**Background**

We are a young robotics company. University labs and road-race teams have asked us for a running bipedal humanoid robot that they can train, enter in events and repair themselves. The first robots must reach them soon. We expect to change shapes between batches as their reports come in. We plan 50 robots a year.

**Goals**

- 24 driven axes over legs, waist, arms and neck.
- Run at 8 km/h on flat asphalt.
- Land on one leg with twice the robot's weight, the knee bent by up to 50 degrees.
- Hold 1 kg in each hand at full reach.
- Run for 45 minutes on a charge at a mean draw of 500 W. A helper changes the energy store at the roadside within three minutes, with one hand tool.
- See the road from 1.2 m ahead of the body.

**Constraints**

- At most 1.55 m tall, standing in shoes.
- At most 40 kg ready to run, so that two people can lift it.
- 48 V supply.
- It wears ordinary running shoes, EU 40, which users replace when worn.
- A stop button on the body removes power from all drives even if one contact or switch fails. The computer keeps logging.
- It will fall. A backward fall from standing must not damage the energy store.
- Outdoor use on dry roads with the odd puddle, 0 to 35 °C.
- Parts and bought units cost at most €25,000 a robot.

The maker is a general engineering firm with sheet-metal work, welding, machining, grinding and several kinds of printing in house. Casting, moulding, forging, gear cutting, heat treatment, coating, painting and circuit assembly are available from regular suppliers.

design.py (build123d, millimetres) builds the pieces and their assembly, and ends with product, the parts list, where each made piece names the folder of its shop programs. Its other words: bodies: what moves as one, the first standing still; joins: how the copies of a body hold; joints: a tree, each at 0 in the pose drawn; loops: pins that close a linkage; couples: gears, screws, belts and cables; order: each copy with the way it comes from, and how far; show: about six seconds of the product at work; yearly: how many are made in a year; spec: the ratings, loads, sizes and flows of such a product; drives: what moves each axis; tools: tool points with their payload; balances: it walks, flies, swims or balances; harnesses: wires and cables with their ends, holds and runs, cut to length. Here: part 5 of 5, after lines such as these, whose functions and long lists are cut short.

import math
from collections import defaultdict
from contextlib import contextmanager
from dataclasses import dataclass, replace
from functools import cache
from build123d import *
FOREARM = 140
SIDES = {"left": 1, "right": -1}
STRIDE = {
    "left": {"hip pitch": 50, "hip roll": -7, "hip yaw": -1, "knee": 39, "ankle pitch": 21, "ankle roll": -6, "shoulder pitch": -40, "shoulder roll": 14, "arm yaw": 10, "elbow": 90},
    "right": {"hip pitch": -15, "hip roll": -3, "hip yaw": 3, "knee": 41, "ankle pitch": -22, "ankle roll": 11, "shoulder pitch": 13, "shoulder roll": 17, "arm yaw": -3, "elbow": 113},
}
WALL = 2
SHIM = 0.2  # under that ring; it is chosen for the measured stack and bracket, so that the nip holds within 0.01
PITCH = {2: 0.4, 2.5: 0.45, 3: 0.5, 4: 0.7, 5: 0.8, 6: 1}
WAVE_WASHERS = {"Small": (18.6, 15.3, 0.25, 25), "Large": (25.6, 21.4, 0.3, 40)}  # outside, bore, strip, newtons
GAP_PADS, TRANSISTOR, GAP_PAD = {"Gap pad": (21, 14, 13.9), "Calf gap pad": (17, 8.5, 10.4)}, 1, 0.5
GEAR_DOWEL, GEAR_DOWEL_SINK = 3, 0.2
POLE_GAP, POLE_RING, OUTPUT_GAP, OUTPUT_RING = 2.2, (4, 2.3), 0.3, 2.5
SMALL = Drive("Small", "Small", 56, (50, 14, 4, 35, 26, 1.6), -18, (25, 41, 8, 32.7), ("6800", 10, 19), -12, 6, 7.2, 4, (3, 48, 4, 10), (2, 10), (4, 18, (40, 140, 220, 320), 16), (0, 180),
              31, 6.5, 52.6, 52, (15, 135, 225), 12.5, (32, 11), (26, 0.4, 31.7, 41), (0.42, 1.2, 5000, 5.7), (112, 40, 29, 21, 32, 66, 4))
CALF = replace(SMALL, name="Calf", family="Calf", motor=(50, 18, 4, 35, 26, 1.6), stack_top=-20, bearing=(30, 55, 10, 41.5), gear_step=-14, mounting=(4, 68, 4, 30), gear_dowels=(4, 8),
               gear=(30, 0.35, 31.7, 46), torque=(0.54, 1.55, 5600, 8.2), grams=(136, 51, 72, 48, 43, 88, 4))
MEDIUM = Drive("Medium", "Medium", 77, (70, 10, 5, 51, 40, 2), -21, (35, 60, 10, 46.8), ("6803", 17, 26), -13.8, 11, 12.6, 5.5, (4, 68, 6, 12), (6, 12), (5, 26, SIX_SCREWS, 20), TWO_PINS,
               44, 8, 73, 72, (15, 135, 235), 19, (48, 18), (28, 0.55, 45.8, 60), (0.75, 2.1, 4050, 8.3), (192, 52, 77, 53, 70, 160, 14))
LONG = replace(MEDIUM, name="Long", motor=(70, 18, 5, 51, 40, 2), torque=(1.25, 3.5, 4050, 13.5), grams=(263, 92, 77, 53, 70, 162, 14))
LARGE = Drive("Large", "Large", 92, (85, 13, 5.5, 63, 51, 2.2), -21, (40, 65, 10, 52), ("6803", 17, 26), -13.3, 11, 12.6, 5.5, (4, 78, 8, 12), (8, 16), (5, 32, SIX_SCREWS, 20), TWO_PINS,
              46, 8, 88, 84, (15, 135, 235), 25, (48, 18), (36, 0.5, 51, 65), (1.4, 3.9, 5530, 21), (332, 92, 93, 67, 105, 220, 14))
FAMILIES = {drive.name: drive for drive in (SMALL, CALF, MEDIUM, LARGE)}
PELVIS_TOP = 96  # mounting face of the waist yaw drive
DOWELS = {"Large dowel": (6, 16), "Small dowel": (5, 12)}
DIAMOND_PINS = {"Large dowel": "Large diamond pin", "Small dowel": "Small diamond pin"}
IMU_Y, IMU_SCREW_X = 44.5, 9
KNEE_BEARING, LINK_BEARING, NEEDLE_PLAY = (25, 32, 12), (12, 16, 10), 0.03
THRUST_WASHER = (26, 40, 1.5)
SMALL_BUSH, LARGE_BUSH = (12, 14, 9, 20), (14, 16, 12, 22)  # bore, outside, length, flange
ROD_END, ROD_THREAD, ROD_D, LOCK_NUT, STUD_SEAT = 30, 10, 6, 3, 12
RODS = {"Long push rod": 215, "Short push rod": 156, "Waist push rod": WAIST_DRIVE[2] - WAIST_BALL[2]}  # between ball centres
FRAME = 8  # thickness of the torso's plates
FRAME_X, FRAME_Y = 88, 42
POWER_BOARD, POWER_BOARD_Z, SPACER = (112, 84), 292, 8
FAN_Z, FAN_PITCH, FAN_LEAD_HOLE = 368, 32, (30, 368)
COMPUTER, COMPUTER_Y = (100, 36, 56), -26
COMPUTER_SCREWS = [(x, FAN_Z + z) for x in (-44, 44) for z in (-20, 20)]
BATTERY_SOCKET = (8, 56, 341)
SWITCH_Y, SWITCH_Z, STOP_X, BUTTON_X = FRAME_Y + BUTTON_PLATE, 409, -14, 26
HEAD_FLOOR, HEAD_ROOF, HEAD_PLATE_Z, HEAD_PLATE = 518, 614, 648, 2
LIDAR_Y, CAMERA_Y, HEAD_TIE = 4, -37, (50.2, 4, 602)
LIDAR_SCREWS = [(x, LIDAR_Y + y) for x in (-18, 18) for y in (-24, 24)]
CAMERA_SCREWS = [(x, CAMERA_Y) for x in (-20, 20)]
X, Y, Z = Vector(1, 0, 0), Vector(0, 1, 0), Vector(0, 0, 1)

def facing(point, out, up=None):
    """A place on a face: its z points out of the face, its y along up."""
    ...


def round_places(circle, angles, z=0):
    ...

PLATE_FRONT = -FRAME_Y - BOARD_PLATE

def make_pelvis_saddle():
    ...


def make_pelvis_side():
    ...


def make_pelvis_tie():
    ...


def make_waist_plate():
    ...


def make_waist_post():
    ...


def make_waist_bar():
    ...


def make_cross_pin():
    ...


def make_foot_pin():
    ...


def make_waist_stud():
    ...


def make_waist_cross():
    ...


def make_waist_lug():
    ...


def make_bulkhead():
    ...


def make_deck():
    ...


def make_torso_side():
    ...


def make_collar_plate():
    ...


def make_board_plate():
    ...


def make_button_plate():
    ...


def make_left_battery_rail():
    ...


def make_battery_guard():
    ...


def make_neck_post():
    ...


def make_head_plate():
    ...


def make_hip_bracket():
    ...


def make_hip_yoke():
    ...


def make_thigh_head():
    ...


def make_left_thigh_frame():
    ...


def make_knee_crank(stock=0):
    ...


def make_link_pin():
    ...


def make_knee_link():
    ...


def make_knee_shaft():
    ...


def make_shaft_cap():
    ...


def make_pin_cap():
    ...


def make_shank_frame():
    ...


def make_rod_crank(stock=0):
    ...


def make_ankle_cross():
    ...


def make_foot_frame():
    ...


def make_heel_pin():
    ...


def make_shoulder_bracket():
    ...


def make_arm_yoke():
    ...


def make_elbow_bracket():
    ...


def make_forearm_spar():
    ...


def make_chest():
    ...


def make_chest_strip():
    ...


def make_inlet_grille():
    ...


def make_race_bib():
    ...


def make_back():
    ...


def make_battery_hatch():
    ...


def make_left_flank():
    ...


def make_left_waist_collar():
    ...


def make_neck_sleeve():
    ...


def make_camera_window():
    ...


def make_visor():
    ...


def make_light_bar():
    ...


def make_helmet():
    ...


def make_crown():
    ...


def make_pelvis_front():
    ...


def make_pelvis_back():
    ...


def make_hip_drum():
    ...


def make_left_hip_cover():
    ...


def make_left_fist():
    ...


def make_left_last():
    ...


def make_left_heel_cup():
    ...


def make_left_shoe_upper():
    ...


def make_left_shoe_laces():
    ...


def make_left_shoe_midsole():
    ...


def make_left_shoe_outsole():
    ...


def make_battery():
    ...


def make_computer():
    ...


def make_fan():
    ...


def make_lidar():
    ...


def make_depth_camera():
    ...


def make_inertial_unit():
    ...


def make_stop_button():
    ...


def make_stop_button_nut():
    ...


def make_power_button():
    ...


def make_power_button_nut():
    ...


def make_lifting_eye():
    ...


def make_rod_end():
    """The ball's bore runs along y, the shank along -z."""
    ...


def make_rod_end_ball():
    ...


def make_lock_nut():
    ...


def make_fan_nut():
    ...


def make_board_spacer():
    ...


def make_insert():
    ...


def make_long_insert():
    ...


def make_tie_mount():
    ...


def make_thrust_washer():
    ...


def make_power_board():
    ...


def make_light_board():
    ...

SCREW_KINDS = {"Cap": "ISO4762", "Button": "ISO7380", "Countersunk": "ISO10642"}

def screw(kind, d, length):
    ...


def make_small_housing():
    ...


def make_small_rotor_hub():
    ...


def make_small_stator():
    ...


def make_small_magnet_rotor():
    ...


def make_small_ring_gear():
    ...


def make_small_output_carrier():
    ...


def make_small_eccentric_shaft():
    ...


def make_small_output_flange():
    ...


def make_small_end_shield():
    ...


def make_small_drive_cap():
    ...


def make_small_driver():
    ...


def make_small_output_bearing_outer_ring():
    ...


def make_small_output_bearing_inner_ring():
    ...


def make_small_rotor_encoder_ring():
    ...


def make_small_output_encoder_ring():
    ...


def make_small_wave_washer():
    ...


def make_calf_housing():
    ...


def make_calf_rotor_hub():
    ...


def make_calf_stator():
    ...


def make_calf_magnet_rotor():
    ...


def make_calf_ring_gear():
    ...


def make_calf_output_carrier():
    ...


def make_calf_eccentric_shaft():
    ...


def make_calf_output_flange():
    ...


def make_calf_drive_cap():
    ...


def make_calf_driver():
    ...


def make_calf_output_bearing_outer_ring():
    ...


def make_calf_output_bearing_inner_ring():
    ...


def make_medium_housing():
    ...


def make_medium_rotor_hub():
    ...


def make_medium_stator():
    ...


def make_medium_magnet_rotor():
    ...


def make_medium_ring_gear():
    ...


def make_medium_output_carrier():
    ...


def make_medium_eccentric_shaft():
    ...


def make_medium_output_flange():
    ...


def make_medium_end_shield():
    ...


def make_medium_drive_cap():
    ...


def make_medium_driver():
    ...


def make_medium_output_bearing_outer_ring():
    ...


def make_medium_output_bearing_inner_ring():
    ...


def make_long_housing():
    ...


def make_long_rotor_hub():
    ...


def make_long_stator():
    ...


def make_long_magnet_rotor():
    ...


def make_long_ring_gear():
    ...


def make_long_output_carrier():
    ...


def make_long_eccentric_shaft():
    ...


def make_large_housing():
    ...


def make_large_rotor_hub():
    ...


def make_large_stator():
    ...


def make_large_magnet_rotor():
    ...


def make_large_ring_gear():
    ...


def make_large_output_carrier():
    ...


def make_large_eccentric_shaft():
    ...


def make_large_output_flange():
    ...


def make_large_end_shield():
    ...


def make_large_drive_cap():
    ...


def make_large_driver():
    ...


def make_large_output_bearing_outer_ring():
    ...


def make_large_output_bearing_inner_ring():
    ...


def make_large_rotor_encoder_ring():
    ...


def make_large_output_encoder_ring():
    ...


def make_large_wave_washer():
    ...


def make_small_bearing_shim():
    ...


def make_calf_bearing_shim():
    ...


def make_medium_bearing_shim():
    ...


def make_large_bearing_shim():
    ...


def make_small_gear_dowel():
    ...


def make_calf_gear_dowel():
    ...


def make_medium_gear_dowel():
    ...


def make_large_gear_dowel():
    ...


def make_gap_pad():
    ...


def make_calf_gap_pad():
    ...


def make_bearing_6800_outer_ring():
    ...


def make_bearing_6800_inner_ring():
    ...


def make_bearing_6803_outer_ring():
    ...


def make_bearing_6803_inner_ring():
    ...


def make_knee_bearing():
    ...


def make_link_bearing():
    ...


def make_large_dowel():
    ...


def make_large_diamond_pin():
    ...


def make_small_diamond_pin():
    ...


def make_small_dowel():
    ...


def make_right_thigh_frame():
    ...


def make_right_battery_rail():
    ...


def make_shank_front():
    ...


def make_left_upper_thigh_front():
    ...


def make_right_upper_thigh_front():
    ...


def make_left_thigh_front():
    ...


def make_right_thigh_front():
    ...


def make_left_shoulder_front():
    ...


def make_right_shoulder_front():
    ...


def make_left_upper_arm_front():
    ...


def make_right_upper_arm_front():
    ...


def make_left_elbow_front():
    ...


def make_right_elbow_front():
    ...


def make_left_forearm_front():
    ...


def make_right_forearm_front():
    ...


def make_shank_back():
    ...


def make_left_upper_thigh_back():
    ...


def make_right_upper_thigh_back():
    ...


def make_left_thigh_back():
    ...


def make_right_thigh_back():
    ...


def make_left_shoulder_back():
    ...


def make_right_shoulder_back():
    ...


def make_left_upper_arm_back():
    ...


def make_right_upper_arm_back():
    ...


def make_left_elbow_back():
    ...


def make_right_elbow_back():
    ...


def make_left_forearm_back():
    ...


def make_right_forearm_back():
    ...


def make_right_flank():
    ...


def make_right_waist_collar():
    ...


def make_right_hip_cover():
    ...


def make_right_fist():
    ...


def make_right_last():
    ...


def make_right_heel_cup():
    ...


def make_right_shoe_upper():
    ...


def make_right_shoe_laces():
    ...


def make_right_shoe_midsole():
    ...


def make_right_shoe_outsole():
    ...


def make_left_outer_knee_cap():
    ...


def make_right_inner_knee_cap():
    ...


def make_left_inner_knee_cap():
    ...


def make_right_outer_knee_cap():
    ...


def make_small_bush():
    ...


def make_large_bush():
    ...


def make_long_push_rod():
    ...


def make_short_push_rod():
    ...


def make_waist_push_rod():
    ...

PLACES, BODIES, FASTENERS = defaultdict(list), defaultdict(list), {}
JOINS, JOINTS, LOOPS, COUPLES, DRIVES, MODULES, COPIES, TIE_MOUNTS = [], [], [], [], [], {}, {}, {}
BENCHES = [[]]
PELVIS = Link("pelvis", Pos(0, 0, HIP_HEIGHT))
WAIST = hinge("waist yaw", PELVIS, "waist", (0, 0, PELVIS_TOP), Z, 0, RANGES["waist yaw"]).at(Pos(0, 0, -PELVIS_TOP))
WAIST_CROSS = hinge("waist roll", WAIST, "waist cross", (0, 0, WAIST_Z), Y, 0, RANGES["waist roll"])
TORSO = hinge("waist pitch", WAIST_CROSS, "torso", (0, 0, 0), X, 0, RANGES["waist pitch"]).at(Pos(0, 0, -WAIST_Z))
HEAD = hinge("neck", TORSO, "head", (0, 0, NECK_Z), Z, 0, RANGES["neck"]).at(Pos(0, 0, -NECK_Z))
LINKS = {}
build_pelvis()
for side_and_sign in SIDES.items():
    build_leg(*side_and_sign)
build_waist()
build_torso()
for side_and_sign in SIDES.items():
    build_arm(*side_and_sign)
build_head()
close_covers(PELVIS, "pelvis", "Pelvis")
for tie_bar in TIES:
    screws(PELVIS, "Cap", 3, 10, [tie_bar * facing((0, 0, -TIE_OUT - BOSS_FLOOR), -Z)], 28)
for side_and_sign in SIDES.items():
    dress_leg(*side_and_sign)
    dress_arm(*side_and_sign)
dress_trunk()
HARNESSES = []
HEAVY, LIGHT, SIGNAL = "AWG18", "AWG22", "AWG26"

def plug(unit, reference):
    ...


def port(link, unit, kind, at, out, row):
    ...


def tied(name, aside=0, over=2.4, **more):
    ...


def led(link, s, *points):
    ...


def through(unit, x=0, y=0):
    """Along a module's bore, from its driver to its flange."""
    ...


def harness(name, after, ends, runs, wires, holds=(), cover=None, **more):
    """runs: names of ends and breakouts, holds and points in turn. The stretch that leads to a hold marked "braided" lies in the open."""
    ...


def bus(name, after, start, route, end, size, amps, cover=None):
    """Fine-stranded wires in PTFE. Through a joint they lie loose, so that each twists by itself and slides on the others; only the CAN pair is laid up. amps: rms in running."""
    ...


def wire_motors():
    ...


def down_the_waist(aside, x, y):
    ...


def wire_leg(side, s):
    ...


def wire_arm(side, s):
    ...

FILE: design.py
def wire_trunk():
    left, right, after = "left waist crank", "right waist crank", "@electronics"
    bus("right waist", after, plug("Power board", "J6"), led(TORSO, 1, (-38, -55, 224), (-64, -40, 208), (-66, -27, 206)), plug(right, "J2"), LIGHT, 2, "twisted")
    bus("left waist", after, plug(right, "J1"), led(TORSO, 1, (-25, -26, 200), (-12, -26, 198), (12, -26, 214), (25, -26, 212)), plug(left, "J1"), LIGHT, 1.5, "twisted")
    bus("waist yaw", "@waist yaw module", plug(left, "J2"), [*led(TORSO, 1, (66, -30, 204), (48, -38, 194), (14, -38, 176)), *down_the_waist(5.4, 3, -1)], plug("waist yaw", "J1"), LIGHT, 1)
    bus("inertial unit", after, plug("waist yaw", "J2"), led(PELVIS, 1, (0, 41, 57)), port(PELVIS, "Inertial unit", "Nano-Fit 1x4", (0, IMU_Y, PELVIS_TOP - 20), -Z, X), LIGHT, 0.02, "twisted")
    bus("neck", after, plug("Power board", "J7"), [tied("left chest", -2), tied("left collar", -2), *led(TORSO, 1, (60, -50, 408), (6, -42, 418))], plug("neck", "J2"), LIGHT, 0.3, "twisted")

    side, top = -COMPUTER[0] / 2, FAN_Z + COMPUTER[2] / 2
    pair = lambda plus, size, amps, a=(1, 2): [[plus, f"a.{a[0]}", f"b.{a[0]}", f"{size} red silicone", amps], ["GND", f"a.{a[1]}", f"b.{a[1]}", f"{size} black silicone", amps]]
    harness("battery", after, {"a": plug("Power board", "J1"), "b": port(TORSO, "Battery", "XT60", BATTERY_SOCKET, X, Y) | {"after": "Battery-1"}},
            [["a", *led(TORSO, 1, (48, -58, 367), (64, -44, 363)), tied("battery", over=4.7), *led(TORSO, 1, (58, 36, 345)), "b"]], pair("+BAT", "AWG12", 20, (2, 1)))
    harness("computer supply", after, {"a": plug("Power board", "J8"), "b": port(TORSO, "Computer", "JST XH 2", (side, 2, 350), -X, Y)},
            [["a", *led(TORSO, 1, (-50, -55, 348), (-63, -42, 349), (-65, -10, 350)), "b"]], pair("COMPUTER", "AWG22", 2.3))
    signals = [f"{line}{k}" for k in range(5) for line in "HL"] + ["RUN1", "RUN2"]
    harness("computer signals", after, {"a": plug("Power board", "J9"), "b": port(TORSO, "Computer", "JST GH 12", (side, 2, 374), -X, Z)},
            [["a", *led(TORSO, 1, (-38, -54, 360), (-63, -42, 366), (-68, -12, 372)), "b"]], [[net, f"a.{pin}", f"b.{pin}", "AWG28 grey silicone", 0.05] for pin, net in enumerate(signals, 1)], cover="twisted")
    harness("fan", "Computer-1", {"a": port(TORSO, "Fan", "lead", (20, -37, 354), X, Z), "b": plug("Power board", "J12")},
            [["a", *led(TORSO, 1, (29, -35, 361), (FAN_LEAD_HOLE[0], PLATE_FRONT, FAN_LEAD_HOLE[1]), (24, -50, 356), (6, -54, 346)), "b"]], pair("FAN", "AWG28", 0.1))
    contacts = (("RUN1", "stop.1", "red"), ("GO1", "stop.2", "orange"), ("RUN2", "stop.3", "blue"), ("GO2", "stop.4", "violet"), ("+AUX", "power.1", "brown"), ("KEY", "power.2", "white"))
    harness("buttons", after, {"a": plug("Power board", "J10"), "stop": port(TORSO, "Stop button", "solder", (STOP_X, SWITCH_Y - 34, SWITCH_Z), -Y, X), "power": port(TORSO, "Power button", "solder", (BUTTON_X, SWITCH_Y - 22, SWITCH_Z), -Y, X)},
            [["a", tied("buttons"), *led(TORSO, 1, (27, -44, 403)), "fork"], ["fork", *led(TORSO, 1, (8, -15, 404), (-11, -8, 407)), "stop"], ["fork", "power"]],
            [[net, f"a.{pin}", to, f"AWG26 {colour} silicone", 0.1] for pin, (net, to, colour) in enumerate(contacts, 1)],
            {"fork": {"at": TORSO.point(BUTTON_X, -30, 405), "along": TORSO.way(Y)}})
    supplies = [("HEAD", "lidar.1", "red", 0.55), ("GND", "lidar.2", "black", 0.55), ("HEAD>+12V", "light.1", "red", 0.03), ("GND", "light.2", "black", 0.03)]
    ethernet = [("TX+", "white-orange", 0.02), ("TX-", "orange", 0.02), ("RX+", "white-green", 0.02), ("RX-", "green", 0.02), ("SCREEN", "grey", 0)]
    usb = [("+5V", "red", 0.4), ("D-", "white", 0.02), ("D+", "green", 0.02), ("GND", "black", 0.4), ("SCREEN", "grey", 0)]
    cables = [{"kind": f"5x0.05 screened twisted-pair {kind} robot cable with drain wire", "d": 2.2, "from": "a", "to": to, "cores": [[net, str(a + k), str(b + k), *rest] for k, (net, *rest) in enumerate(cores)]}
              for kind, to, a, b, cores in (("Ethernet", "lidar", 1, 3, ethernet), ("USB 2.0", "camera", 6, 1, usb))]
    harness("head", TIE_MOUNTS["head"][1], {"a": port(TORSO, "Computer", "JST GH 10", (0, 0, top), Z, X), "supply": plug("Power board", "J11"), "lidar": port(HEAD, "Lidar", "JST GH 7", (32.5, 20, 636), X, Y),
                               "camera": port(HEAD, "Depth camera", "JST SH 5", (28, CAMERA_Y, HEAD_PLATE_Z - 10), X, Y), "light": plug("Light board", "J1")},
            [["a", "neck fork"], ["supply", *led(TORSO, 1, (-25, -50, 356)), tied("head supply"), *led(TORSO, 1, (-26, -42, 401), (-8, -8, 401)), "neck fork"],
             ["neck fork", *through("neck"), *led(HEAD, 1, (0, 0, 515), (22, 0, 534), (39, 0, 556)), tied("head"), "fork"], ["fork", *led(HEAD, 1, (45, 12, 628)), "lidar"],
             ["fork", *led(HEAD, 1, (44, -6, 630), (43, -26, 635)), "camera"], ["fork", *led(HEAD, 1, (46.5, -8, 628), (36, -36, 625), (22, -44, 623)), "light"]],
            [[net, f"supply.{pin}", to, f"AWG28 {colour} PTFE flex", amps] for pin, (net, to, colour, amps) in enumerate(supplies, 1)],
            {"neck fork": {"at": TORSO.point(0, 0, top + 16), "along": TORSO.way(Z)}, "fork": {"at": HEAD.point(45, 4, 616), "along": HEAD.way(Z)}}, cables=cables)


wire_motors()
wire_trunk()
for side_and_sign in SIDES.items():
    wire_leg(*side_and_sign)
    wire_arm(*side_and_sign)

# ---------------------------------------------------------------- materials and bought parts
SILVER, SLATE, GRAPHITE, BLACK = "#c2c4c8 paint", "#3c4354 paint", "#34363b paint", "#1c1c1e plastic"
ALLOY, ANODISED = "aluminium 7075-T6", "black anodised aluminium"
DRIVE_SIZES, DRIVE_FAMILIES, HANDS = (SMALL, CALF, MEDIUM, LONG, LARGE), FAMILIES.values(), ("Left", "Right")


def made(material, finish, *names):
    return {name: {"folder": name.lower().replace(" ", "_"), "material": material, "finish": finish} for name in names}


def bought(what, material, finish, grams, threads=None):
    return {"bought": what, "material": material, "finish": finish, "grams": grams, **({"threads": threads} if threads else {})}


def thread(d, place, depth, male=False, pitch=None):
    return {"male": male, "d": d, "pitch": pitch or PITCH[d], "from": list(place.position), "to": list((place * Pos(0, 0, -depth)).position)}


def drive_units(drive):
    (d, stack, _, _, bore, _), (rated, peak, rpm, amps), grams = drive.motor, drive.torque, drive.grams
    size, circle, angles, length = drive.output
    motor = f"frameless torque motor {d} x {stack}, bore {bore}, 20 poles, {rated} N m, peak {peak} N m, wound for {rpm} rpm at 48 V, {amps} A crest, thermistor in the winding"
    gears = (f"hollow cycloidal reducer set {drive.gear[3]} mm, {drive.ratio} to 1: {drive.gear[0]} pins on {drive.gear[2]:.0f} mm, two discs at {drive.gear[1]} mm eccentricity, "
             f"bore {drive.bore}, for a {stack} mm stack, ring gear with its rim left soft for dowels, shaft on its own sealed bearings with a knurled spigot, its other end open to an anvil")
    rollers = "crossed roller bearing {} x {} x {}, one-piece rings, sealed, with 0.02 of radial play for a tight seat to take up".format(*drive.bearing)
    return {
        f"{drive.name} stator": bought(motor, "laminated silicon steel and copper", "copper", grams[0]),
        f"{drive.name} magnet rotor": bought(motor, "steel ring with neodymium magnets", "nickel", grams[1]),
        f"{drive.family} output bearing outer ring": bought(rollers, "bearing steel", "ground steel", grams[2]),
        f"{drive.family} output bearing inner ring": bought(rollers, "bearing steel", "ground steel", grams[3]),
        f"{drive.family} bearing shim": bought(f"shim ring {drive.opening} x {drive.bearing[1]} x {SHIM}, from a set of 0.1 to 0.3 in steps of 0.02", "hardened steel", "steel", 1.5 if drive.bearing[1] > 50 else 0.5),
        f"{drive.family} gear dowel": bought(f"hardened dowel pin {GEAR_DOWEL} m6 x {drive.gear_dowels[1]}, steel, ISO 8734", "hardened steel, 60 HRC", "ground steel", round(0.055 * drive.gear_dowels[1], 2)),
        f"{drive.name} ring gear": bought(gears, "nitrided alloy steel", "blackened steel", grams[4]),
        f"{drive.name} output carrier": bought(gears, "hardened alloy steel", "steel", grams[5], [thread(size, p, length - drive.screw_seat + 1.5) for p in round_places(circle, angles)]),
        f"{drive.name} eccentric shaft": bought(gears, "hardened alloy steel", "steel", grams[6]),
    }


def shoe(hand):
    what = f"running shoe EU 40, {hand.lower()}"
    return {f"{hand} shoe upper": bought(what, "fabric", "#e6e6e8 fabric", 55), f"{hand} shoe laces": bought(what, "fabric", "#f2804e fabric", 12),
            f"{hand} shoe midsole": bought(what, "foam", "#f1f1ea plastic", 105), f"{hand} shoe outsole": bought(what, "rubber", "#d0842c rubber", 45)}


ROD_END_UNIT = "high-misalignment female rod end M6, bore 8, tilts 30 degrees, 12 kN"
STOP_UNIT, BUTTON_UNIT = "emergency stop button 16 mm, 30 mm head, twist release, 2 NC", "latching power switch, flush button, M12 bush, 60 V 1 A"
PIECES = {
    **made(ALLOY, ANODISED, "Pelvis saddle", "Pelvis side", "Pelvis tie", "Waist plate", "Waist post", "Waist bar", "Waist lug", "Bulkhead", "Deck", "Torso side", "Collar plate", "Button plate", "Neck post",
           "Hip bracket", "Hip yoke", "Thigh head", "Shank frame", "Ankle cross", "Foot frame", "Shoulder bracket", "Arm yoke", "Elbow bracket", "Forearm spar",
           *[f"{hand} {part}" for hand in HANDS for part in ("thigh frame", "battery rail")]),
    **made(ALLOY, ANODISED, *[f"{drive.name} housing" for drive in DRIVE_SIZES], *[f"{drive.name} end shield" for drive in (SMALL, MEDIUM, LARGE)], *[f"{drive.name} drive cap" for drive in DRIVE_FAMILIES if drive.gap_pad]),
    **made(ALLOY, "aluminium", "Shaft cap", "Pin cap", *[f"{drive.name} rotor hub" for drive in DRIVE_SIZES], *[f"{drive.name} output flange" for drive in DRIVE_FAMILIES]),
    **made("alloy steel 42CrMo4", "blackened steel", "Waist cross", "Knee link", *RODS),
    **made("case-hardening steel 16MnCr5", "steel", "Knee crank", "Knee shaft", "Link pin"),
    **made("alloy steel 42CrMo4", "steel", "Rod crank", "Cross pin", "Foot pin", "Heel pin", "Waist stud"),
    **made("aluminium 5052-H32", "aluminium", "Board plate", "Head plate", "Battery guard"),
    **made("FR4", "green", "Power board", "Light board", *[f"{drive.name} driver" for drive in DRIVE_FAMILIES]),
    **made("PA12", SILVER, "Chest", "Back", "Helmet", "Crown", *[f"{hand} outer knee cap" for hand in HANDS], *[f"{link} {half}" for link in ("Pelvis", "Shank") for half in ("front", "back")],
           *[f"{hand} {link} {half}" for hand in HANDS for link in ("upper thigh", "thigh", "shoulder", "upper arm", "elbow", "forearm") for half in ("front", "back")]),
    **made("PA12", SLATE, "Hip drum", *[f"{hand} {part}" for hand in HANDS for part in ("hip cover", "inner knee cap")]),
    **made("PA12", GRAPHITE, "Left flank", "Right flank", "Left waist collar", "Right waist collar", "Neck sleeve", "Battery hatch", "Chest strip"),
    **made("PA12", BLACK, "Inlet grille", "Small drive cap", *[f"{hand} {part}" for hand in HANDS for part in ("fist", "last", "heel cup")]),
    **made("PA12", "#1b2230 paint", "Visor"),
    **made("resin", "#35c3ee plastic", "Light bar"),
    **made("acrylic", "#1b2230 plastic", "Camera window"),  # optical cast sheet, smoke-tinted; its faces stay as cast
    **{name: unit for drive in DRIVE_SIZES for name, unit in drive_units(drive).items()},
    **{f"{drive.name} rotor encoder ring": bought(f"encoder ring magnet {drive.encoders[0]} mm, 20 axial poles, on a steel disc, bore {drive.rotor_bearing[1]}", "neodymium on steel", "nickel", 21 if drive.heavy else 10) for drive in (SMALL, LARGE)},
    **{f"{drive.name} output encoder ring": bought(f"encoder ring magnet {drive.encoders[1]} x {drive.tube} x {OUTPUT_RING}, diametric", "neodymium", "nickel", 2.4 if drive.heavy else 1) for drive in (SMALL, LARGE)},
    **{f"{size} wave washer": bought("wave spring washer {} x {} x {}, free height 2, {} N".format(*washer), "spring steel", "blackened steel", 0.3) for size, washer in WAVE_WASHERS.items()},
    **{name: bought(f"self-adhesive insulating thermal gap pad {width} x {length}, 0.7 thick before it is squeezed, 5 W/mK", "silicone", "grey rubber", round(width * length / 500, 1)) for name, (width, length, _) in GAP_PADS.items()},
    **{f"Bearing {size} {part} ring": {"bought": f"BEARING {size}"} for size in ("6800", "6803") for part in ("outer", "inner")},
    **{name: {"bought": f"{SCREW_KINDS[kind]} M{d}x{length}"} for name, (kind, d, length) in FASTENERS.items()},
    **shoe("Left"), **shoe("Right"),
    "Insert": {"bought": "INSERT M3x4"},
    "Long insert": {"bought": "INSERT M3x6"},
    "Lock nut": {"bought": "ISO4035 M6"},
    "Fan nut": {"bought": "ISO4032 M3"},
    **{name: {"bought": f"ISO2338 {d}x{length}"} for name, (d, length) in DOWELS.items()},
    **{DIAMOND_PINS[name]: bought(f"diamond locating pin {d} x {length}, shank m6, head f7", "hardened steel", "ground steel", round(d * d * length / 190, 1)) for name, (d, length) in DOWELS.items()},
    "Tie mount": bought("self-adhesive cable tie mount 10 x 6", "pa6", "black plastic", 0.2),
    "Thrust washer": bought("PTFE-faced thrust washer {} x {} x {}".format(*THRUST_WASHER), "steel strip with PTFE facing", "steel", 8),
    "Knee bearing": bought("full-complement drawn cup needle bearing {} x {} x {}, 25 kN static".format(*KNEE_BEARING), "bearing steel", "ground steel", 24),
    "Link bearing": bought("full-complement drawn cup needle bearing HN1210, {} x {} x {}, 10 kN static".format(*LINK_BEARING), "bearing steel", "ground steel", 5.3),
    "Small bush": bought("flanged composite bush {} x {} x {}, flange {}".format(*SMALL_BUSH), "mild steel strip with sintered bronze and PTFE lining", "tin-plated steel", 3.9),
    "Large bush": bought("flanged composite bush 14 x 16 x 12, flange 22", "mild steel strip with sintered bronze and PTFE lining", "tin-plated steel", 5.6),
    "Rod end": bought(ROD_END_UNIT, "alloy steel", "blackened steel", 15, [thread(ROD_D, facing((0, 0, -ROD_END), -Z), ROD_THREAD + 2)]),
    "Rod end ball": bought(ROD_END_UNIT, "bearing steel", "chrome", 16),
    "Board spacer": bought(f"hexagon standoff M3 x {SPACER}, female", "brass", "nickel", 1.2, [thread(3, Pos(0, 0, SPACER), SPACER)]),
    "Lifting eye": bought("eye bolt M5", "stainless steel 304", "stainless steel", 11, [thread(5, Location(), FRAME, True)]),
    "Race bib": bought("self-adhesive race bib 156 x 81", "PET film", "#6d3f84 plastic", 3),
    "Battery": bought("lithium-ion battery pack 13S2P 21700, 48 V 470 Wh, with BMS protection, thermistor, 30 A slow fuse and keyed XT60 socket", "cells in a PC-ABS V0 case", "black plastic", 2500),
    "Computer": bought("motion and perception computer with heat sink, five CAN ports and radio, 12 V 25 W; its USB port is limited to 0.9 A and its two switched outputs to 0.1 A", "aluminium", "black anodised aluminium", 320, [thread(3, facing((x, -FRAME_Y, z), -Y), 8) for x, z in COMPUTER_SCREWS]),
    "Fan": bought("computer fan 40 mm, 10 thick, 12 V 1 W", "pbt, glass-filled", "black plastic", 17),
    "Lidar": bought("360 degree dome lidar 65 x 65, Ethernet, 12 V 6.5 W", "aluminium and glass", "#0c0c0e plastic", 265, [thread(3, Pos(*p, HEAD_PLATE_Z), 6) for p in LIDAR_SCREWS]),
    "Depth camera": bought("stereo depth camera module on a 25 degree mount, 87 x 58 degrees, USB, 5 V 2 W", "aluminium", "black plastic", 25, [thread(3, Pos(*p, HEAD_PLATE_Z), 6) for p in CAMERA_SCREWS]),
    "Inertial unit": bought("inertial measurement unit, CAN, 48 V 0.5 W", "aluminium", "red anodised aluminium", 12, [thread(3, Pos(s * IMU_SCREW_X, IMU_Y, PELVIS_TOP), 6) for s in (1, -1)]),
    "Stop button": bought(STOP_UNIT, "pa6", "red plastic", 16, [thread(16, Pos(0, 0, -0.5), 9, True, 1)]),
    "Stop button nut": bought(STOP_UNIT, "pa6", "grey plastic", 1.5, [thread(16, Pos(0, 0, -WALL), 4, pitch=1)]),
    "Power button": bought(BUTTON_UNIT, "stainless steel 304", "stainless steel", 8, [thread(12, Pos(0, 0, -0.5), 11, True, 0.75)]),
    "Power button nut": bought(BUTTON_UNIT, "brass", "nickel", 1, [thread(12, Pos(0, 0, -WALL), 2, pitch=0.75)]),
}


def placed(piece, shape):
    return [place * shape for place in PLACES[piece]]


if __name__ == "__main__":
    assembly = Compound(children=[
        *placed("Pelvis saddle", make_pelvis_saddle()),  # Pelvis saddle
        *placed("Medium housing", make_medium_housing()),  # Medium housing
        *placed("Medium stator", make_medium_stator()),  # Medium stator
        *placed("Medium ring gear", make_medium_ring_gear()),  # Medium ring gear
        *placed("Medium output carrier", make_medium_output_carrier()),  # Medium output carrier
        *placed("Medium eccentric shaft", make_medium_eccentric_shaft()),  # Medium eccentric shaft
        *placed("Medium gear dowel", make_medium_gear_dowel()),  # Medium gear dowel
        *placed("Medium bearing shim", make_medium_bearing_shim()),  # Medium bearing shim
        *placed("Medium output bearing outer ring", make_medium_output_bearing_outer_ring()),  # Medium output bearing outer ring
        *placed("Medium output bearing inner ring", make_medium_output_bearing_inner_ring()),  # Medium output bearing inner ring
        *placed("Medium output flange", make_medium_output_flange()),  # Medium output flange
        *placed("Medium rotor hub", make_medium_rotor_hub()),  # Medium rotor hub
        *placed("Medium magnet rotor", make_medium_magnet_rotor()),  # Medium magnet rotor
        *placed("Bearing 6803 outer ring", make_bearing_6803_outer_ring()),  # Bearing 6803 outer ring
        *placed("Bearing 6803 inner ring", make_bearing_6803_inner_ring()),  # Bearing 6803 inner ring
        *placed("Medium end shield", make_medium_end_shield()),  # Medium end shield
        *placed("Large wave washer", make_large_wave_washer()),  # Large wave washer
        *placed("Large rotor encoder ring", make_large_rotor_encoder_ring()),  # Large rotor encoder ring
        *placed("Large output encoder ring", make_large_output_encoder_ring()),  # Large output encoder ring
        *placed("Medium driver", make_medium_driver()),  # Medium driver
        *placed("Medium drive cap", make_medium_drive_cap()),  # Medium drive cap
        *placed("Gap pad", make_gap_pad()),  # Gap pad
        *placed("Inertial unit", make_inertial_unit()),  # Inertial unit
        *placed("Large dowel", make_large_dowel()),  # Large dowel
        *placed("Large diamond pin", make_large_diamond_pin()),  # Large diamond pin
        *placed("Pelvis side", make_pelvis_side()),  # Pelvis side
        *placed("Large housing", make_large_housing()),  # Large housing
        *placed("Large stator", make_large_stator()),  # Large stator
        *placed("Large ring gear", make_large_ring_gear()),  # Large ring gear
        *placed("Large output carrier", make_large_output_carrier()),  # Large output carrier
        *placed("Large eccentric shaft", make_large_eccentric_shaft()),  # Large eccentric shaft
        *placed("Large gear dowel", make_large_gear_dowel()),  # Large gear dowel
        *placed("Large bearing shim", make_large_bearing_shim()),  # Large bearing shim
        *placed("Large output bearing outer ring", make_large_output_bearing_outer_ring()),  # Large output bearing outer ring
        *placed("Large output bearing inner ring", make_large_output_bearing_inner_ring()),  # Large output bearing inner ring
        *placed("Large output flange", make_large_output_flange()),  # Large output flange
        *placed("Large rotor hub", make_large_rotor_hub()),  # Large rotor hub
        *placed("Large magnet rotor", make_large_magnet_rotor()),  # Large magnet rotor
        *placed("Large end shield", make_large_end_shield()),  # Large end shield
        *placed("Large driver", make_large_driver()),  # Large driver
        *placed("Large drive cap", make_large_drive_cap()),  # Large drive cap
        *placed("Pelvis tie", make_pelvis_tie()),  # Pelvis tie
        *placed("Hip drum", make_hip_drum()),  # Hip drum
        *placed("Hip bracket", make_hip_bracket()),  # Hip bracket
        *placed("Long housing", make_long_housing()),  # Long housing
        *placed("Long stator", make_long_stator()),  # Long stator
        *placed("Long ring gear", make_long_ring_gear()),  # Long ring gear
        *placed("Long output carrier", make_long_output_carrier()),  # Long output carrier
        *placed("Long eccentric shaft", make_long_eccentric_shaft()),  # Long eccentric shaft
        *placed("Long rotor hub", make_long_rotor_hub()),  # Long rotor hub
        *placed("Long magnet rotor", make_long_magnet_rotor()),  # Long magnet rotor
        *placed("Hip yoke", make_hip_yoke()),  # Hip yoke
        *placed("Thigh head", make_thigh_head()),  # Thigh head
        *placed("Small dowel", make_small_dowel()),  # Small dowel
        *placed("Small diamond pin", make_small_diamond_pin()),  # Small diamond pin
        *placed("Left thigh frame", make_left_thigh_frame()),  # Left thigh frame
        *placed("Tie mount", make_tie_mount()),  # Tie mount
        *placed("Knee bearing", make_knee_bearing()),  # Knee bearing
        *placed("Thrust washer", make_thrust_washer()),  # Thrust washer
        *placed("Knee crank", make_knee_crank()),  # Knee crank
        *placed("Shank frame", make_shank_frame()),  # Shank frame
        *placed("Calf housing", make_calf_housing()),  # Calf housing
        *placed("Calf stator", make_calf_stator()),  # Calf stator
        *placed("Calf ring gear", make_calf_ring_gear()),  # Calf ring gear
        *placed("Calf output carrier", make_calf_output_carrier()),  # Calf output carrier
        *placed("Calf eccentric shaft", make_calf_eccentric_shaft()),  # Calf eccentric shaft
        *placed("Calf gear dowel", make_calf_gear_dowel()),  # Calf gear dowel
        *placed("Calf bearing shim", make_calf_bearing_shim()),  # Calf bearing shim
        *placed("Calf output bearing outer ring", make_calf_output_bearing_outer_ring()),  # Calf output bearing outer ring
        *placed("Calf output bearing inner ring", make_calf_output_bearing_inner_ring()),  # Calf output bearing inner ring
        *placed("Calf output flange", make_calf_output_flange()),  # Calf output flange
        *placed("Calf rotor hub", make_calf_rotor_hub()),  # Calf rotor hub
        *placed("Calf magnet rotor", make_calf_magnet_rotor()),  # Calf magnet rotor
        *placed("Bearing 6800 outer ring", make_bearing_6800_outer_ring()),  # Bearing 6800 outer ring
        *placed("Bearing 6800 inner ring", make_bearing_6800_inner_ring()),  # Bearing 6800 inner ring
        *placed("Small end shield", make_small_end_shield()),  # Small end shield
        *placed("Small wave washer", make_small_wave_washer()),  # Small wave washer
        *placed("Small rotor encoder ring", make_small_rotor_encoder_ring()),  # Small rotor encoder ring
        *placed("Small output encoder ring", make_small_output_encoder_ring()),  # Small output encoder ring
        *placed("Calf driver", make_calf_driver()),  # Calf driver
        *placed("Calf drive cap", make_calf_drive_cap()),  # Calf drive cap
        *placed("Calf gap pad", make_calf_gap_pad()),  # Calf gap pad
        *placed("Rod crank", make_rod_crank()),  # Rod crank
        *placed("Knee shaft", make_knee_shaft()),  # Knee shaft
        *placed("Shaft cap", make_shaft_cap()),  # Shaft cap
        *placed("Link pin", make_link_pin()),  # Link pin
        *placed("Knee link", make_knee_link()),  # Knee link
        *placed("Link bearing", make_link_bearing()),  # Link bearing
        *placed("Pin cap", make_pin_cap()),  # Pin cap
        *placed("Shank front", make_shank_front()),  # Shank front
        *placed("Insert", make_insert()),  # Insert
        *placed("Foot frame", make_foot_frame()),  # Foot frame
        *placed("Heel pin", make_heel_pin()),  # Heel pin
        *placed("Ankle cross", make_ankle_cross()),  # Ankle cross
        *placed("Small bush", make_small_bush()),  # Small bush
        *placed("Foot pin", make_foot_pin()),  # Foot pin
        *placed("Left last", make_left_last()),  # Left last
        *placed("Left heel cup", make_left_heel_cup()),  # Left heel cup
        *placed("Long push rod", make_long_push_rod()),  # Long push rod
        *placed("Lock nut", make_lock_nut()),  # Lock nut
        *placed("Rod end", make_rod_end()),  # Rod end
        *placed("Rod end ball", make_rod_end_ball()),  # Rod end ball
        *placed("Short push rod", make_short_push_rod()),  # Short push rod
        *placed("Cross pin", make_cross_pin()),  # Cross pin
        *placed("Right thigh frame", make_right_thigh_frame()),  # Right thigh frame
        *placed("Right last", make_right_last()),  # Right last
        *placed("Right heel cup", make_right_heel_cup()),  # Right heel cup
        *placed("Waist plate", make_waist_plate()),  # Waist plate
        *placed("Waist post", make_waist_post()),  # Waist post
        *placed("Bulkhead", make_bulkhead()),  # Bulkhead
        *placed("Waist cross", make_waist_cross()),  # Waist cross
        *placed("Waist lug", make_waist_lug()),  # Waist lug
        *placed("Large bush", make_large_bush()),  # Large bush
        *placed("Small housing", make_small_housing()),  # Small housing
        *placed("Small stator", make_small_stator()),  # Small stator
        *placed("Small ring gear", make_small_ring_gear()),  # Small ring gear
        *placed("Small output carrier", make_small_output_carrier()),  # Small output carrier
        *placed("Small eccentric shaft", make_small_eccentric_shaft()),  # Small eccentric shaft
        *placed("Small gear dowel", make_small_gear_dowel()),  # Small gear dowel
        *placed("Small bearing shim", make_small_bearing_shim()),  # Small bearing shim
        *placed("Small output bearing outer ring", make_small_output_bearing_outer_ring()),  # Small output bearing outer ring
        *placed("Small output bearing inner ring", make_small_output_bearing_inner_ring()),  # Small output bearing inner ring
        *placed("Small output flange", make_small_output_flange()),  # Small output flange
        *placed("Small rotor hub", make_small_rotor_hub()),  # Small rotor hub
        *placed("Small magnet rotor", make_small_magnet_rotor()),  # Small magnet rotor
        *placed("Small driver", make_small_driver()),  # Small driver
        *placed("Small drive cap", make_small_drive_cap()),  # Small drive cap
        *placed("Waist bar", make_waist_bar()),  # Waist bar
        *placed("Waist stud", make_waist_stud()),  # Waist stud
        *placed("Waist push rod", make_waist_push_rod()),  # Waist push rod
        *placed("Deck", make_deck()),  # Deck
        *placed("Torso side", make_torso_side()),  # Torso side
        *placed("Left battery rail", make_left_battery_rail()),  # Left battery rail
        *placed("Right battery rail", make_right_battery_rail()),  # Right battery rail
        *placed("Collar plate", make_collar_plate()),  # Collar plate
        *placed("Lifting eye", make_lifting_eye()),  # Lifting eye
        *placed("Board plate", make_board_plate()),  # Board plate
        *placed("Fan", make_fan()),  # Fan
        *placed("Fan nut", make_fan_nut()),  # Fan nut
        *placed("Board spacer", make_board_spacer()),  # Board spacer
        *placed("Power board", make_power_board()),  # Power board
        *placed("Computer", make_computer()),  # Computer
        *placed("Shoulder bracket", make_shoulder_bracket()),  # Shoulder bracket
        *placed("Arm yoke", make_arm_yoke()),  # Arm yoke
        *placed("Left upper arm back", make_left_upper_arm_back()),  # Left upper arm back
        *placed("Elbow bracket", make_elbow_bracket()),  # Elbow bracket
        *placed("Left elbow front", make_left_elbow_front()),  # Left elbow front
        *placed("Left elbow back", make_left_elbow_back()),  # Left elbow back
        *placed("Forearm spar", make_forearm_spar()),  # Forearm spar
        *placed("Left fist", make_left_fist()),  # Left fist
        *placed("Long insert", make_long_insert()),  # Long insert
        *placed("Right upper arm back", make_right_upper_arm_back()),  # Right upper arm back
        *placed("Right elbow front", make_right_elbow_front()),  # Right elbow front
        *placed("Right elbow back", make_right_elbow_back()),  # Right elbow back
        *placed("Right fist", make_right_fist()),  # Right fist
        *placed("Neck post", make_neck_post()),  # Neck post
        *placed("Neck sleeve", make_neck_sleeve()),  # Neck sleeve
        *placed("Helmet", make_helmet()),  # Helmet
        *placed("Head plate", make_head_plate()),  # Head plate
        *placed("Lidar", make_lidar()),  # Lidar
        *placed("Depth camera", make_depth_camera()),  # Depth camera
        *placed("Visor", make_visor()),  # Visor
        *placed("Light bar", make_light_bar()),  # Light bar
        *placed("Camera window", make_camera_window()),  # Camera window
        *placed("Light board", make_light_board()),  # Light board
        *placed("Crown", make_crown()),  # Crown
        *placed("Pelvis front", make_pelvis_front()),  # Pelvis front
        *placed("Pelvis back", make_pelvis_back()),  # Pelvis back
        *placed("Left hip cover", make_left_hip_cover()),  # Left hip cover
        *placed("Left upper thigh front", make_left_upper_thigh_front()),  # Left upper thigh front
        *placed("Left upper thigh back", make_left_upper_thigh_back()),  # Left upper thigh back
        *placed("Shank back", make_shank_back()),  # Shank back
        *placed("Left thigh front", make_left_thigh_front()),  # Left thigh front
        *placed("Left thigh back", make_left_thigh_back()),  # Left thigh back
        *placed("Left outer knee cap", make_left_outer_knee_cap()),  # Left outer knee cap
        *placed("Left inner knee cap", make_left_inner_knee_cap()),  # Left inner knee cap
        *placed("Left shoe midsole", make_left_shoe_midsole()),  # Left shoe midsole
        *placed("Left shoe outsole", make_left_shoe_outsole()),  # Left shoe outsole
        *placed("Left shoe upper", make_left_shoe_upper()),  # Left shoe upper
        *placed("Left shoe laces", make_left_shoe_laces()),  # Left shoe laces
        *placed("Left upper arm front", make_left_upper_arm_front()),  # Left upper arm front
        *placed("Left forearm front", make_left_forearm_front()),  # Left forearm front
        *placed("Left forearm back", make_left_forearm_back()),  # Left forearm back
        *placed("Left shoulder front", make_left_shoulder_front()),  # Left shoulder front
        *placed("Left shoulder back", make_left_shoulder_back()),  # Left shoulder back
        *placed("Right hip cover", make_right_hip_cover()),  # Right hip cover
        *placed("Right upper thigh front", make_right_upper_thigh_front()),  # Right upper thigh front
        *placed("Right upper thigh back", make_right_upper_thigh_back()),  # Right upper thigh back
        *placed("Right thigh front", make_right_thigh_front()),  # Right thigh front
        *placed("Right thigh back", make_right_thigh_back()),  # Right thigh back
        *placed("Right outer knee cap", make_right_outer_knee_cap()),  # Right outer knee cap
        *placed("Right inner knee cap", make_right_inner_knee_cap()),  # Right inner knee cap
        *placed("Right shoe midsole", make_right_shoe_midsole()),  # Right shoe midsole
        *placed("Right shoe outsole", make_right_shoe_outsole()),  # Right shoe outsole
        *placed("Right shoe upper", make_right_shoe_upper()),  # Right shoe upper
        *placed("Right shoe laces", make_right_shoe_laces()),  # Right shoe laces
        *placed("Right upper arm front", make_right_upper_arm_front()),  # Right upper arm front
        *placed("Right forearm front", make_right_forearm_front()),  # Right forearm front
        *placed("Right forearm back", make_right_forearm_back()),  # Right forearm back
        *placed("Right shoulder front", make_right_shoulder_front()),  # Right shoulder front
        *placed("Right shoulder back", make_right_shoulder_back()),  # Right shoulder back
        *placed("Left flank", make_left_flank()),  # Left flank
        *placed("Left waist collar", make_left_waist_collar()),  # Left waist collar
        *placed("Right flank", make_right_flank()),  # Right flank
        *placed("Right waist collar", make_right_waist_collar()),  # Right waist collar
        *placed("Chest", make_chest()),  # Chest
        *placed("Chest strip", make_chest_strip()),  # Chest strip
        *placed("Inlet grille", make_inlet_grille()),  # Inlet grille
        *placed("Race bib", make_race_bib()),  # Race bib
        *placed("Button plate", make_button_plate()),  # Button plate
        *placed("Stop button", make_stop_button()),  # Stop button
        *placed("Stop button nut", make_stop_button_nut()),  # Stop button nut
        *placed("Power button", make_power_button()),  # Power button
        *placed("Power button nut", make_power_button_nut()),  # Power button nut
        *placed("Back", make_back()),  # Back
        *placed("Battery", make_battery()),  # Battery
        *placed("Battery hatch", make_battery_hatch()),  # Battery hatch
        *placed("Battery guard", make_battery_guard()),  # Battery guard
        *placed("Countersunk screw M2x5", screw("Countersunk", 2, 5)),  # Countersunk screw M2x5
        *placed("Countersunk screw M2.5x8", screw("Countersunk", 2.5, 8)),  # Countersunk screw M2.5x8
        *placed("Countersunk screw M4x12", screw("Countersunk", 4, 12)),  # Countersunk screw M4x12
        *placed("Countersunk screw M3x10", screw("Countersunk", 3, 10)),  # Countersunk screw M3x10
        *placed("Countersunk screw M5x16", screw("Countersunk", 5, 16)),  # Countersunk screw M5x16
        *placed("Countersunk screw M3x12", screw("Countersunk", 3, 12)),  # Countersunk screw M3x12
        *placed("Button screw M5x20", screw("Button", 5, 20)),  # Button screw M5x20
        *placed("Countersunk screw M4x20", screw("Countersunk", 4, 20)),  # Countersunk screw M4x20
        *placed("Cap screw M5x25", screw("Cap", 5, 25)),  # Cap screw M5x25
        *placed("Cap screw M5x12", screw("Cap", 5, 12)),  # Cap screw M5x12
        *placed("Countersunk screw M4x30", screw("Countersunk", 4, 30)),  # Countersunk screw M4x30
        *placed("Button screw M4x16", screw("Button", 4, 16)),  # Button screw M4x16
        *placed("Countersunk screw M3x8", screw("Countersunk", 3, 8)),  # Countersunk screw M3x8
        *placed("Cap screw M3x25", screw("Cap", 3, 25)),  # Cap screw M3x25
        *placed("Button screw M5x8", screw("Button", 5, 8)),  # Button screw M5x8
        *placed("Cap screw M5x20", screw("Cap", 5, 20)),  # Cap screw M5x20
        *placed("Cap screw M5x16", screw("Cap", 5, 16)),  # Cap screw M5x16
        *placed("Countersunk screw M5x20", screw("Countersunk", 5, 20)),  # Countersunk screw M5x20
        *placed("Countersunk screw M4x16", screw("Countersunk", 4, 16)),  # Countersunk screw M4x16
        *placed("Button screw M3x16", screw("Button", 3, 16)),  # Button screw M3x16
        *placed("Button screw M3x6", screw("Button", 3, 6)),  # Button screw M3x6
        *placed("Button screw M3x5", screw("Button", 3, 5)),  # Button screw M3x5
        *placed("Button screw M3x8", screw("Button", 3, 8)),  # Button screw M3x8

        *placed("Countersunk screw M3x16", screw("Countersunk", 3, 16)),  # Countersunk screw M3x16
        *placed("Cap screw M4x20", screw("Cap", 4, 20)),  # Cap screw M4x20
        *placed("Cap screw M4x25", screw("Cap", 4, 25)),  # Cap screw M4x25
        *placed("Cap screw M3x35", screw("Cap", 3, 35)),  # Cap screw M3x35
        *placed("Cap screw M3x12", screw("Cap", 3, 12)),  # Cap screw M3x12
        *placed("Cap screw M4x16", screw("Cap", 4, 16)),  # Cap screw M4x16
        *placed("Cap screw M3x8", screw("Cap", 3, 8)),  # Cap screw M3x8
        *placed("Cap screw M3x50", screw("Cap", 3, 50)),  # Cap screw M3x50
        *placed("Cap screw M3x10", screw("Cap", 3, 10)),  # Cap screw M3x10
        *placed("Cap screw M3x20", screw("Cap", 3, 20)),  # Cap screw M3x20
        *placed("Cap screw M3x30", screw("Cap", 3, 30)),  # Cap screw M3x30
        *placed("Button screw M4x12", screw("Button", 4, 12)),  # Button screw M4x12
    ])


def pose(left, right, **trunk):
    move = {f"{side} {axis}": angles.get(axis, 0) - STRIDE[side][axis] for side, angles in (("left", left), ("right", right)) for axis in STRIDE[side]}
    return {**move, **{axis: trunk.get(axis.replace(" ", "_"), 0) for axis in ("waist yaw", "waist roll", "waist pitch", "neck")}}


STANCE = {"hip pitch": 28, "hip roll": -3, "knee": 52, "ankle pitch": 24, "ankle roll": -3, "shoulder pitch": -12, "shoulder roll": 16, "elbow": 98}
SWING = {"hip pitch": 32, "hip roll": 2, "hip yaw": 4, "knee": 112, "ankle pitch": -25, "shoulder pitch": -12, "shoulder roll": 16, "elbow": 98}
WAVE = {**STANCE, "shoulder pitch": 70, "shoulder roll": 55, "arm yaw": 40, "elbow": 80}
RUN = [pose(STANCE, SWING, waist_pitch=6, waist_roll=3, waist_yaw=-6, neck=6), pose(STRIDE["right"], STRIDE["left"], waist_pitch=3, waist_yaw=-12, neck=12),
       pose(SWING, STANCE, waist_pitch=6, waist_roll=-3, waist_yaw=-6, neck=6), pose(STRIDE["left"], STRIDE["right"])]

product = {
    "name": "Running humanoid robot",
    "yearly": 50,
    "pieces": PIECES,
    "bodies": dict(BODIES),
    "joins": JOINS,
    "joints": JOINTS,
    "loops": LOOPS,
    "couples": COUPLES,
    "drives": DRIVES,
    "tools": [{"on": f"{side.title()} fist-1", "at": LINKS[side, "forearm"].point(0, 0, -FOREARM - 75), "payload_kg": 1} for side in SIDES],
    "balances": True,
    "harnesses": HARNESSES,
    "order": BENCHES[0],
    "show": [*[{"move": move, "seconds": 0.4} for move in RUN * 2],
             {"move": pose(STANCE, WAVE, waist_yaw=-25, neck=-45), "seconds": 1},
             {"move": pose(WAVE, STANCE, waist_yaw=25, neck=45), "seconds": 1.2},
             {"move": RUN[-1], "seconds": 0.8}],
    "spec": {"grams": 35000, "volts": 48, "watts": 500},
}
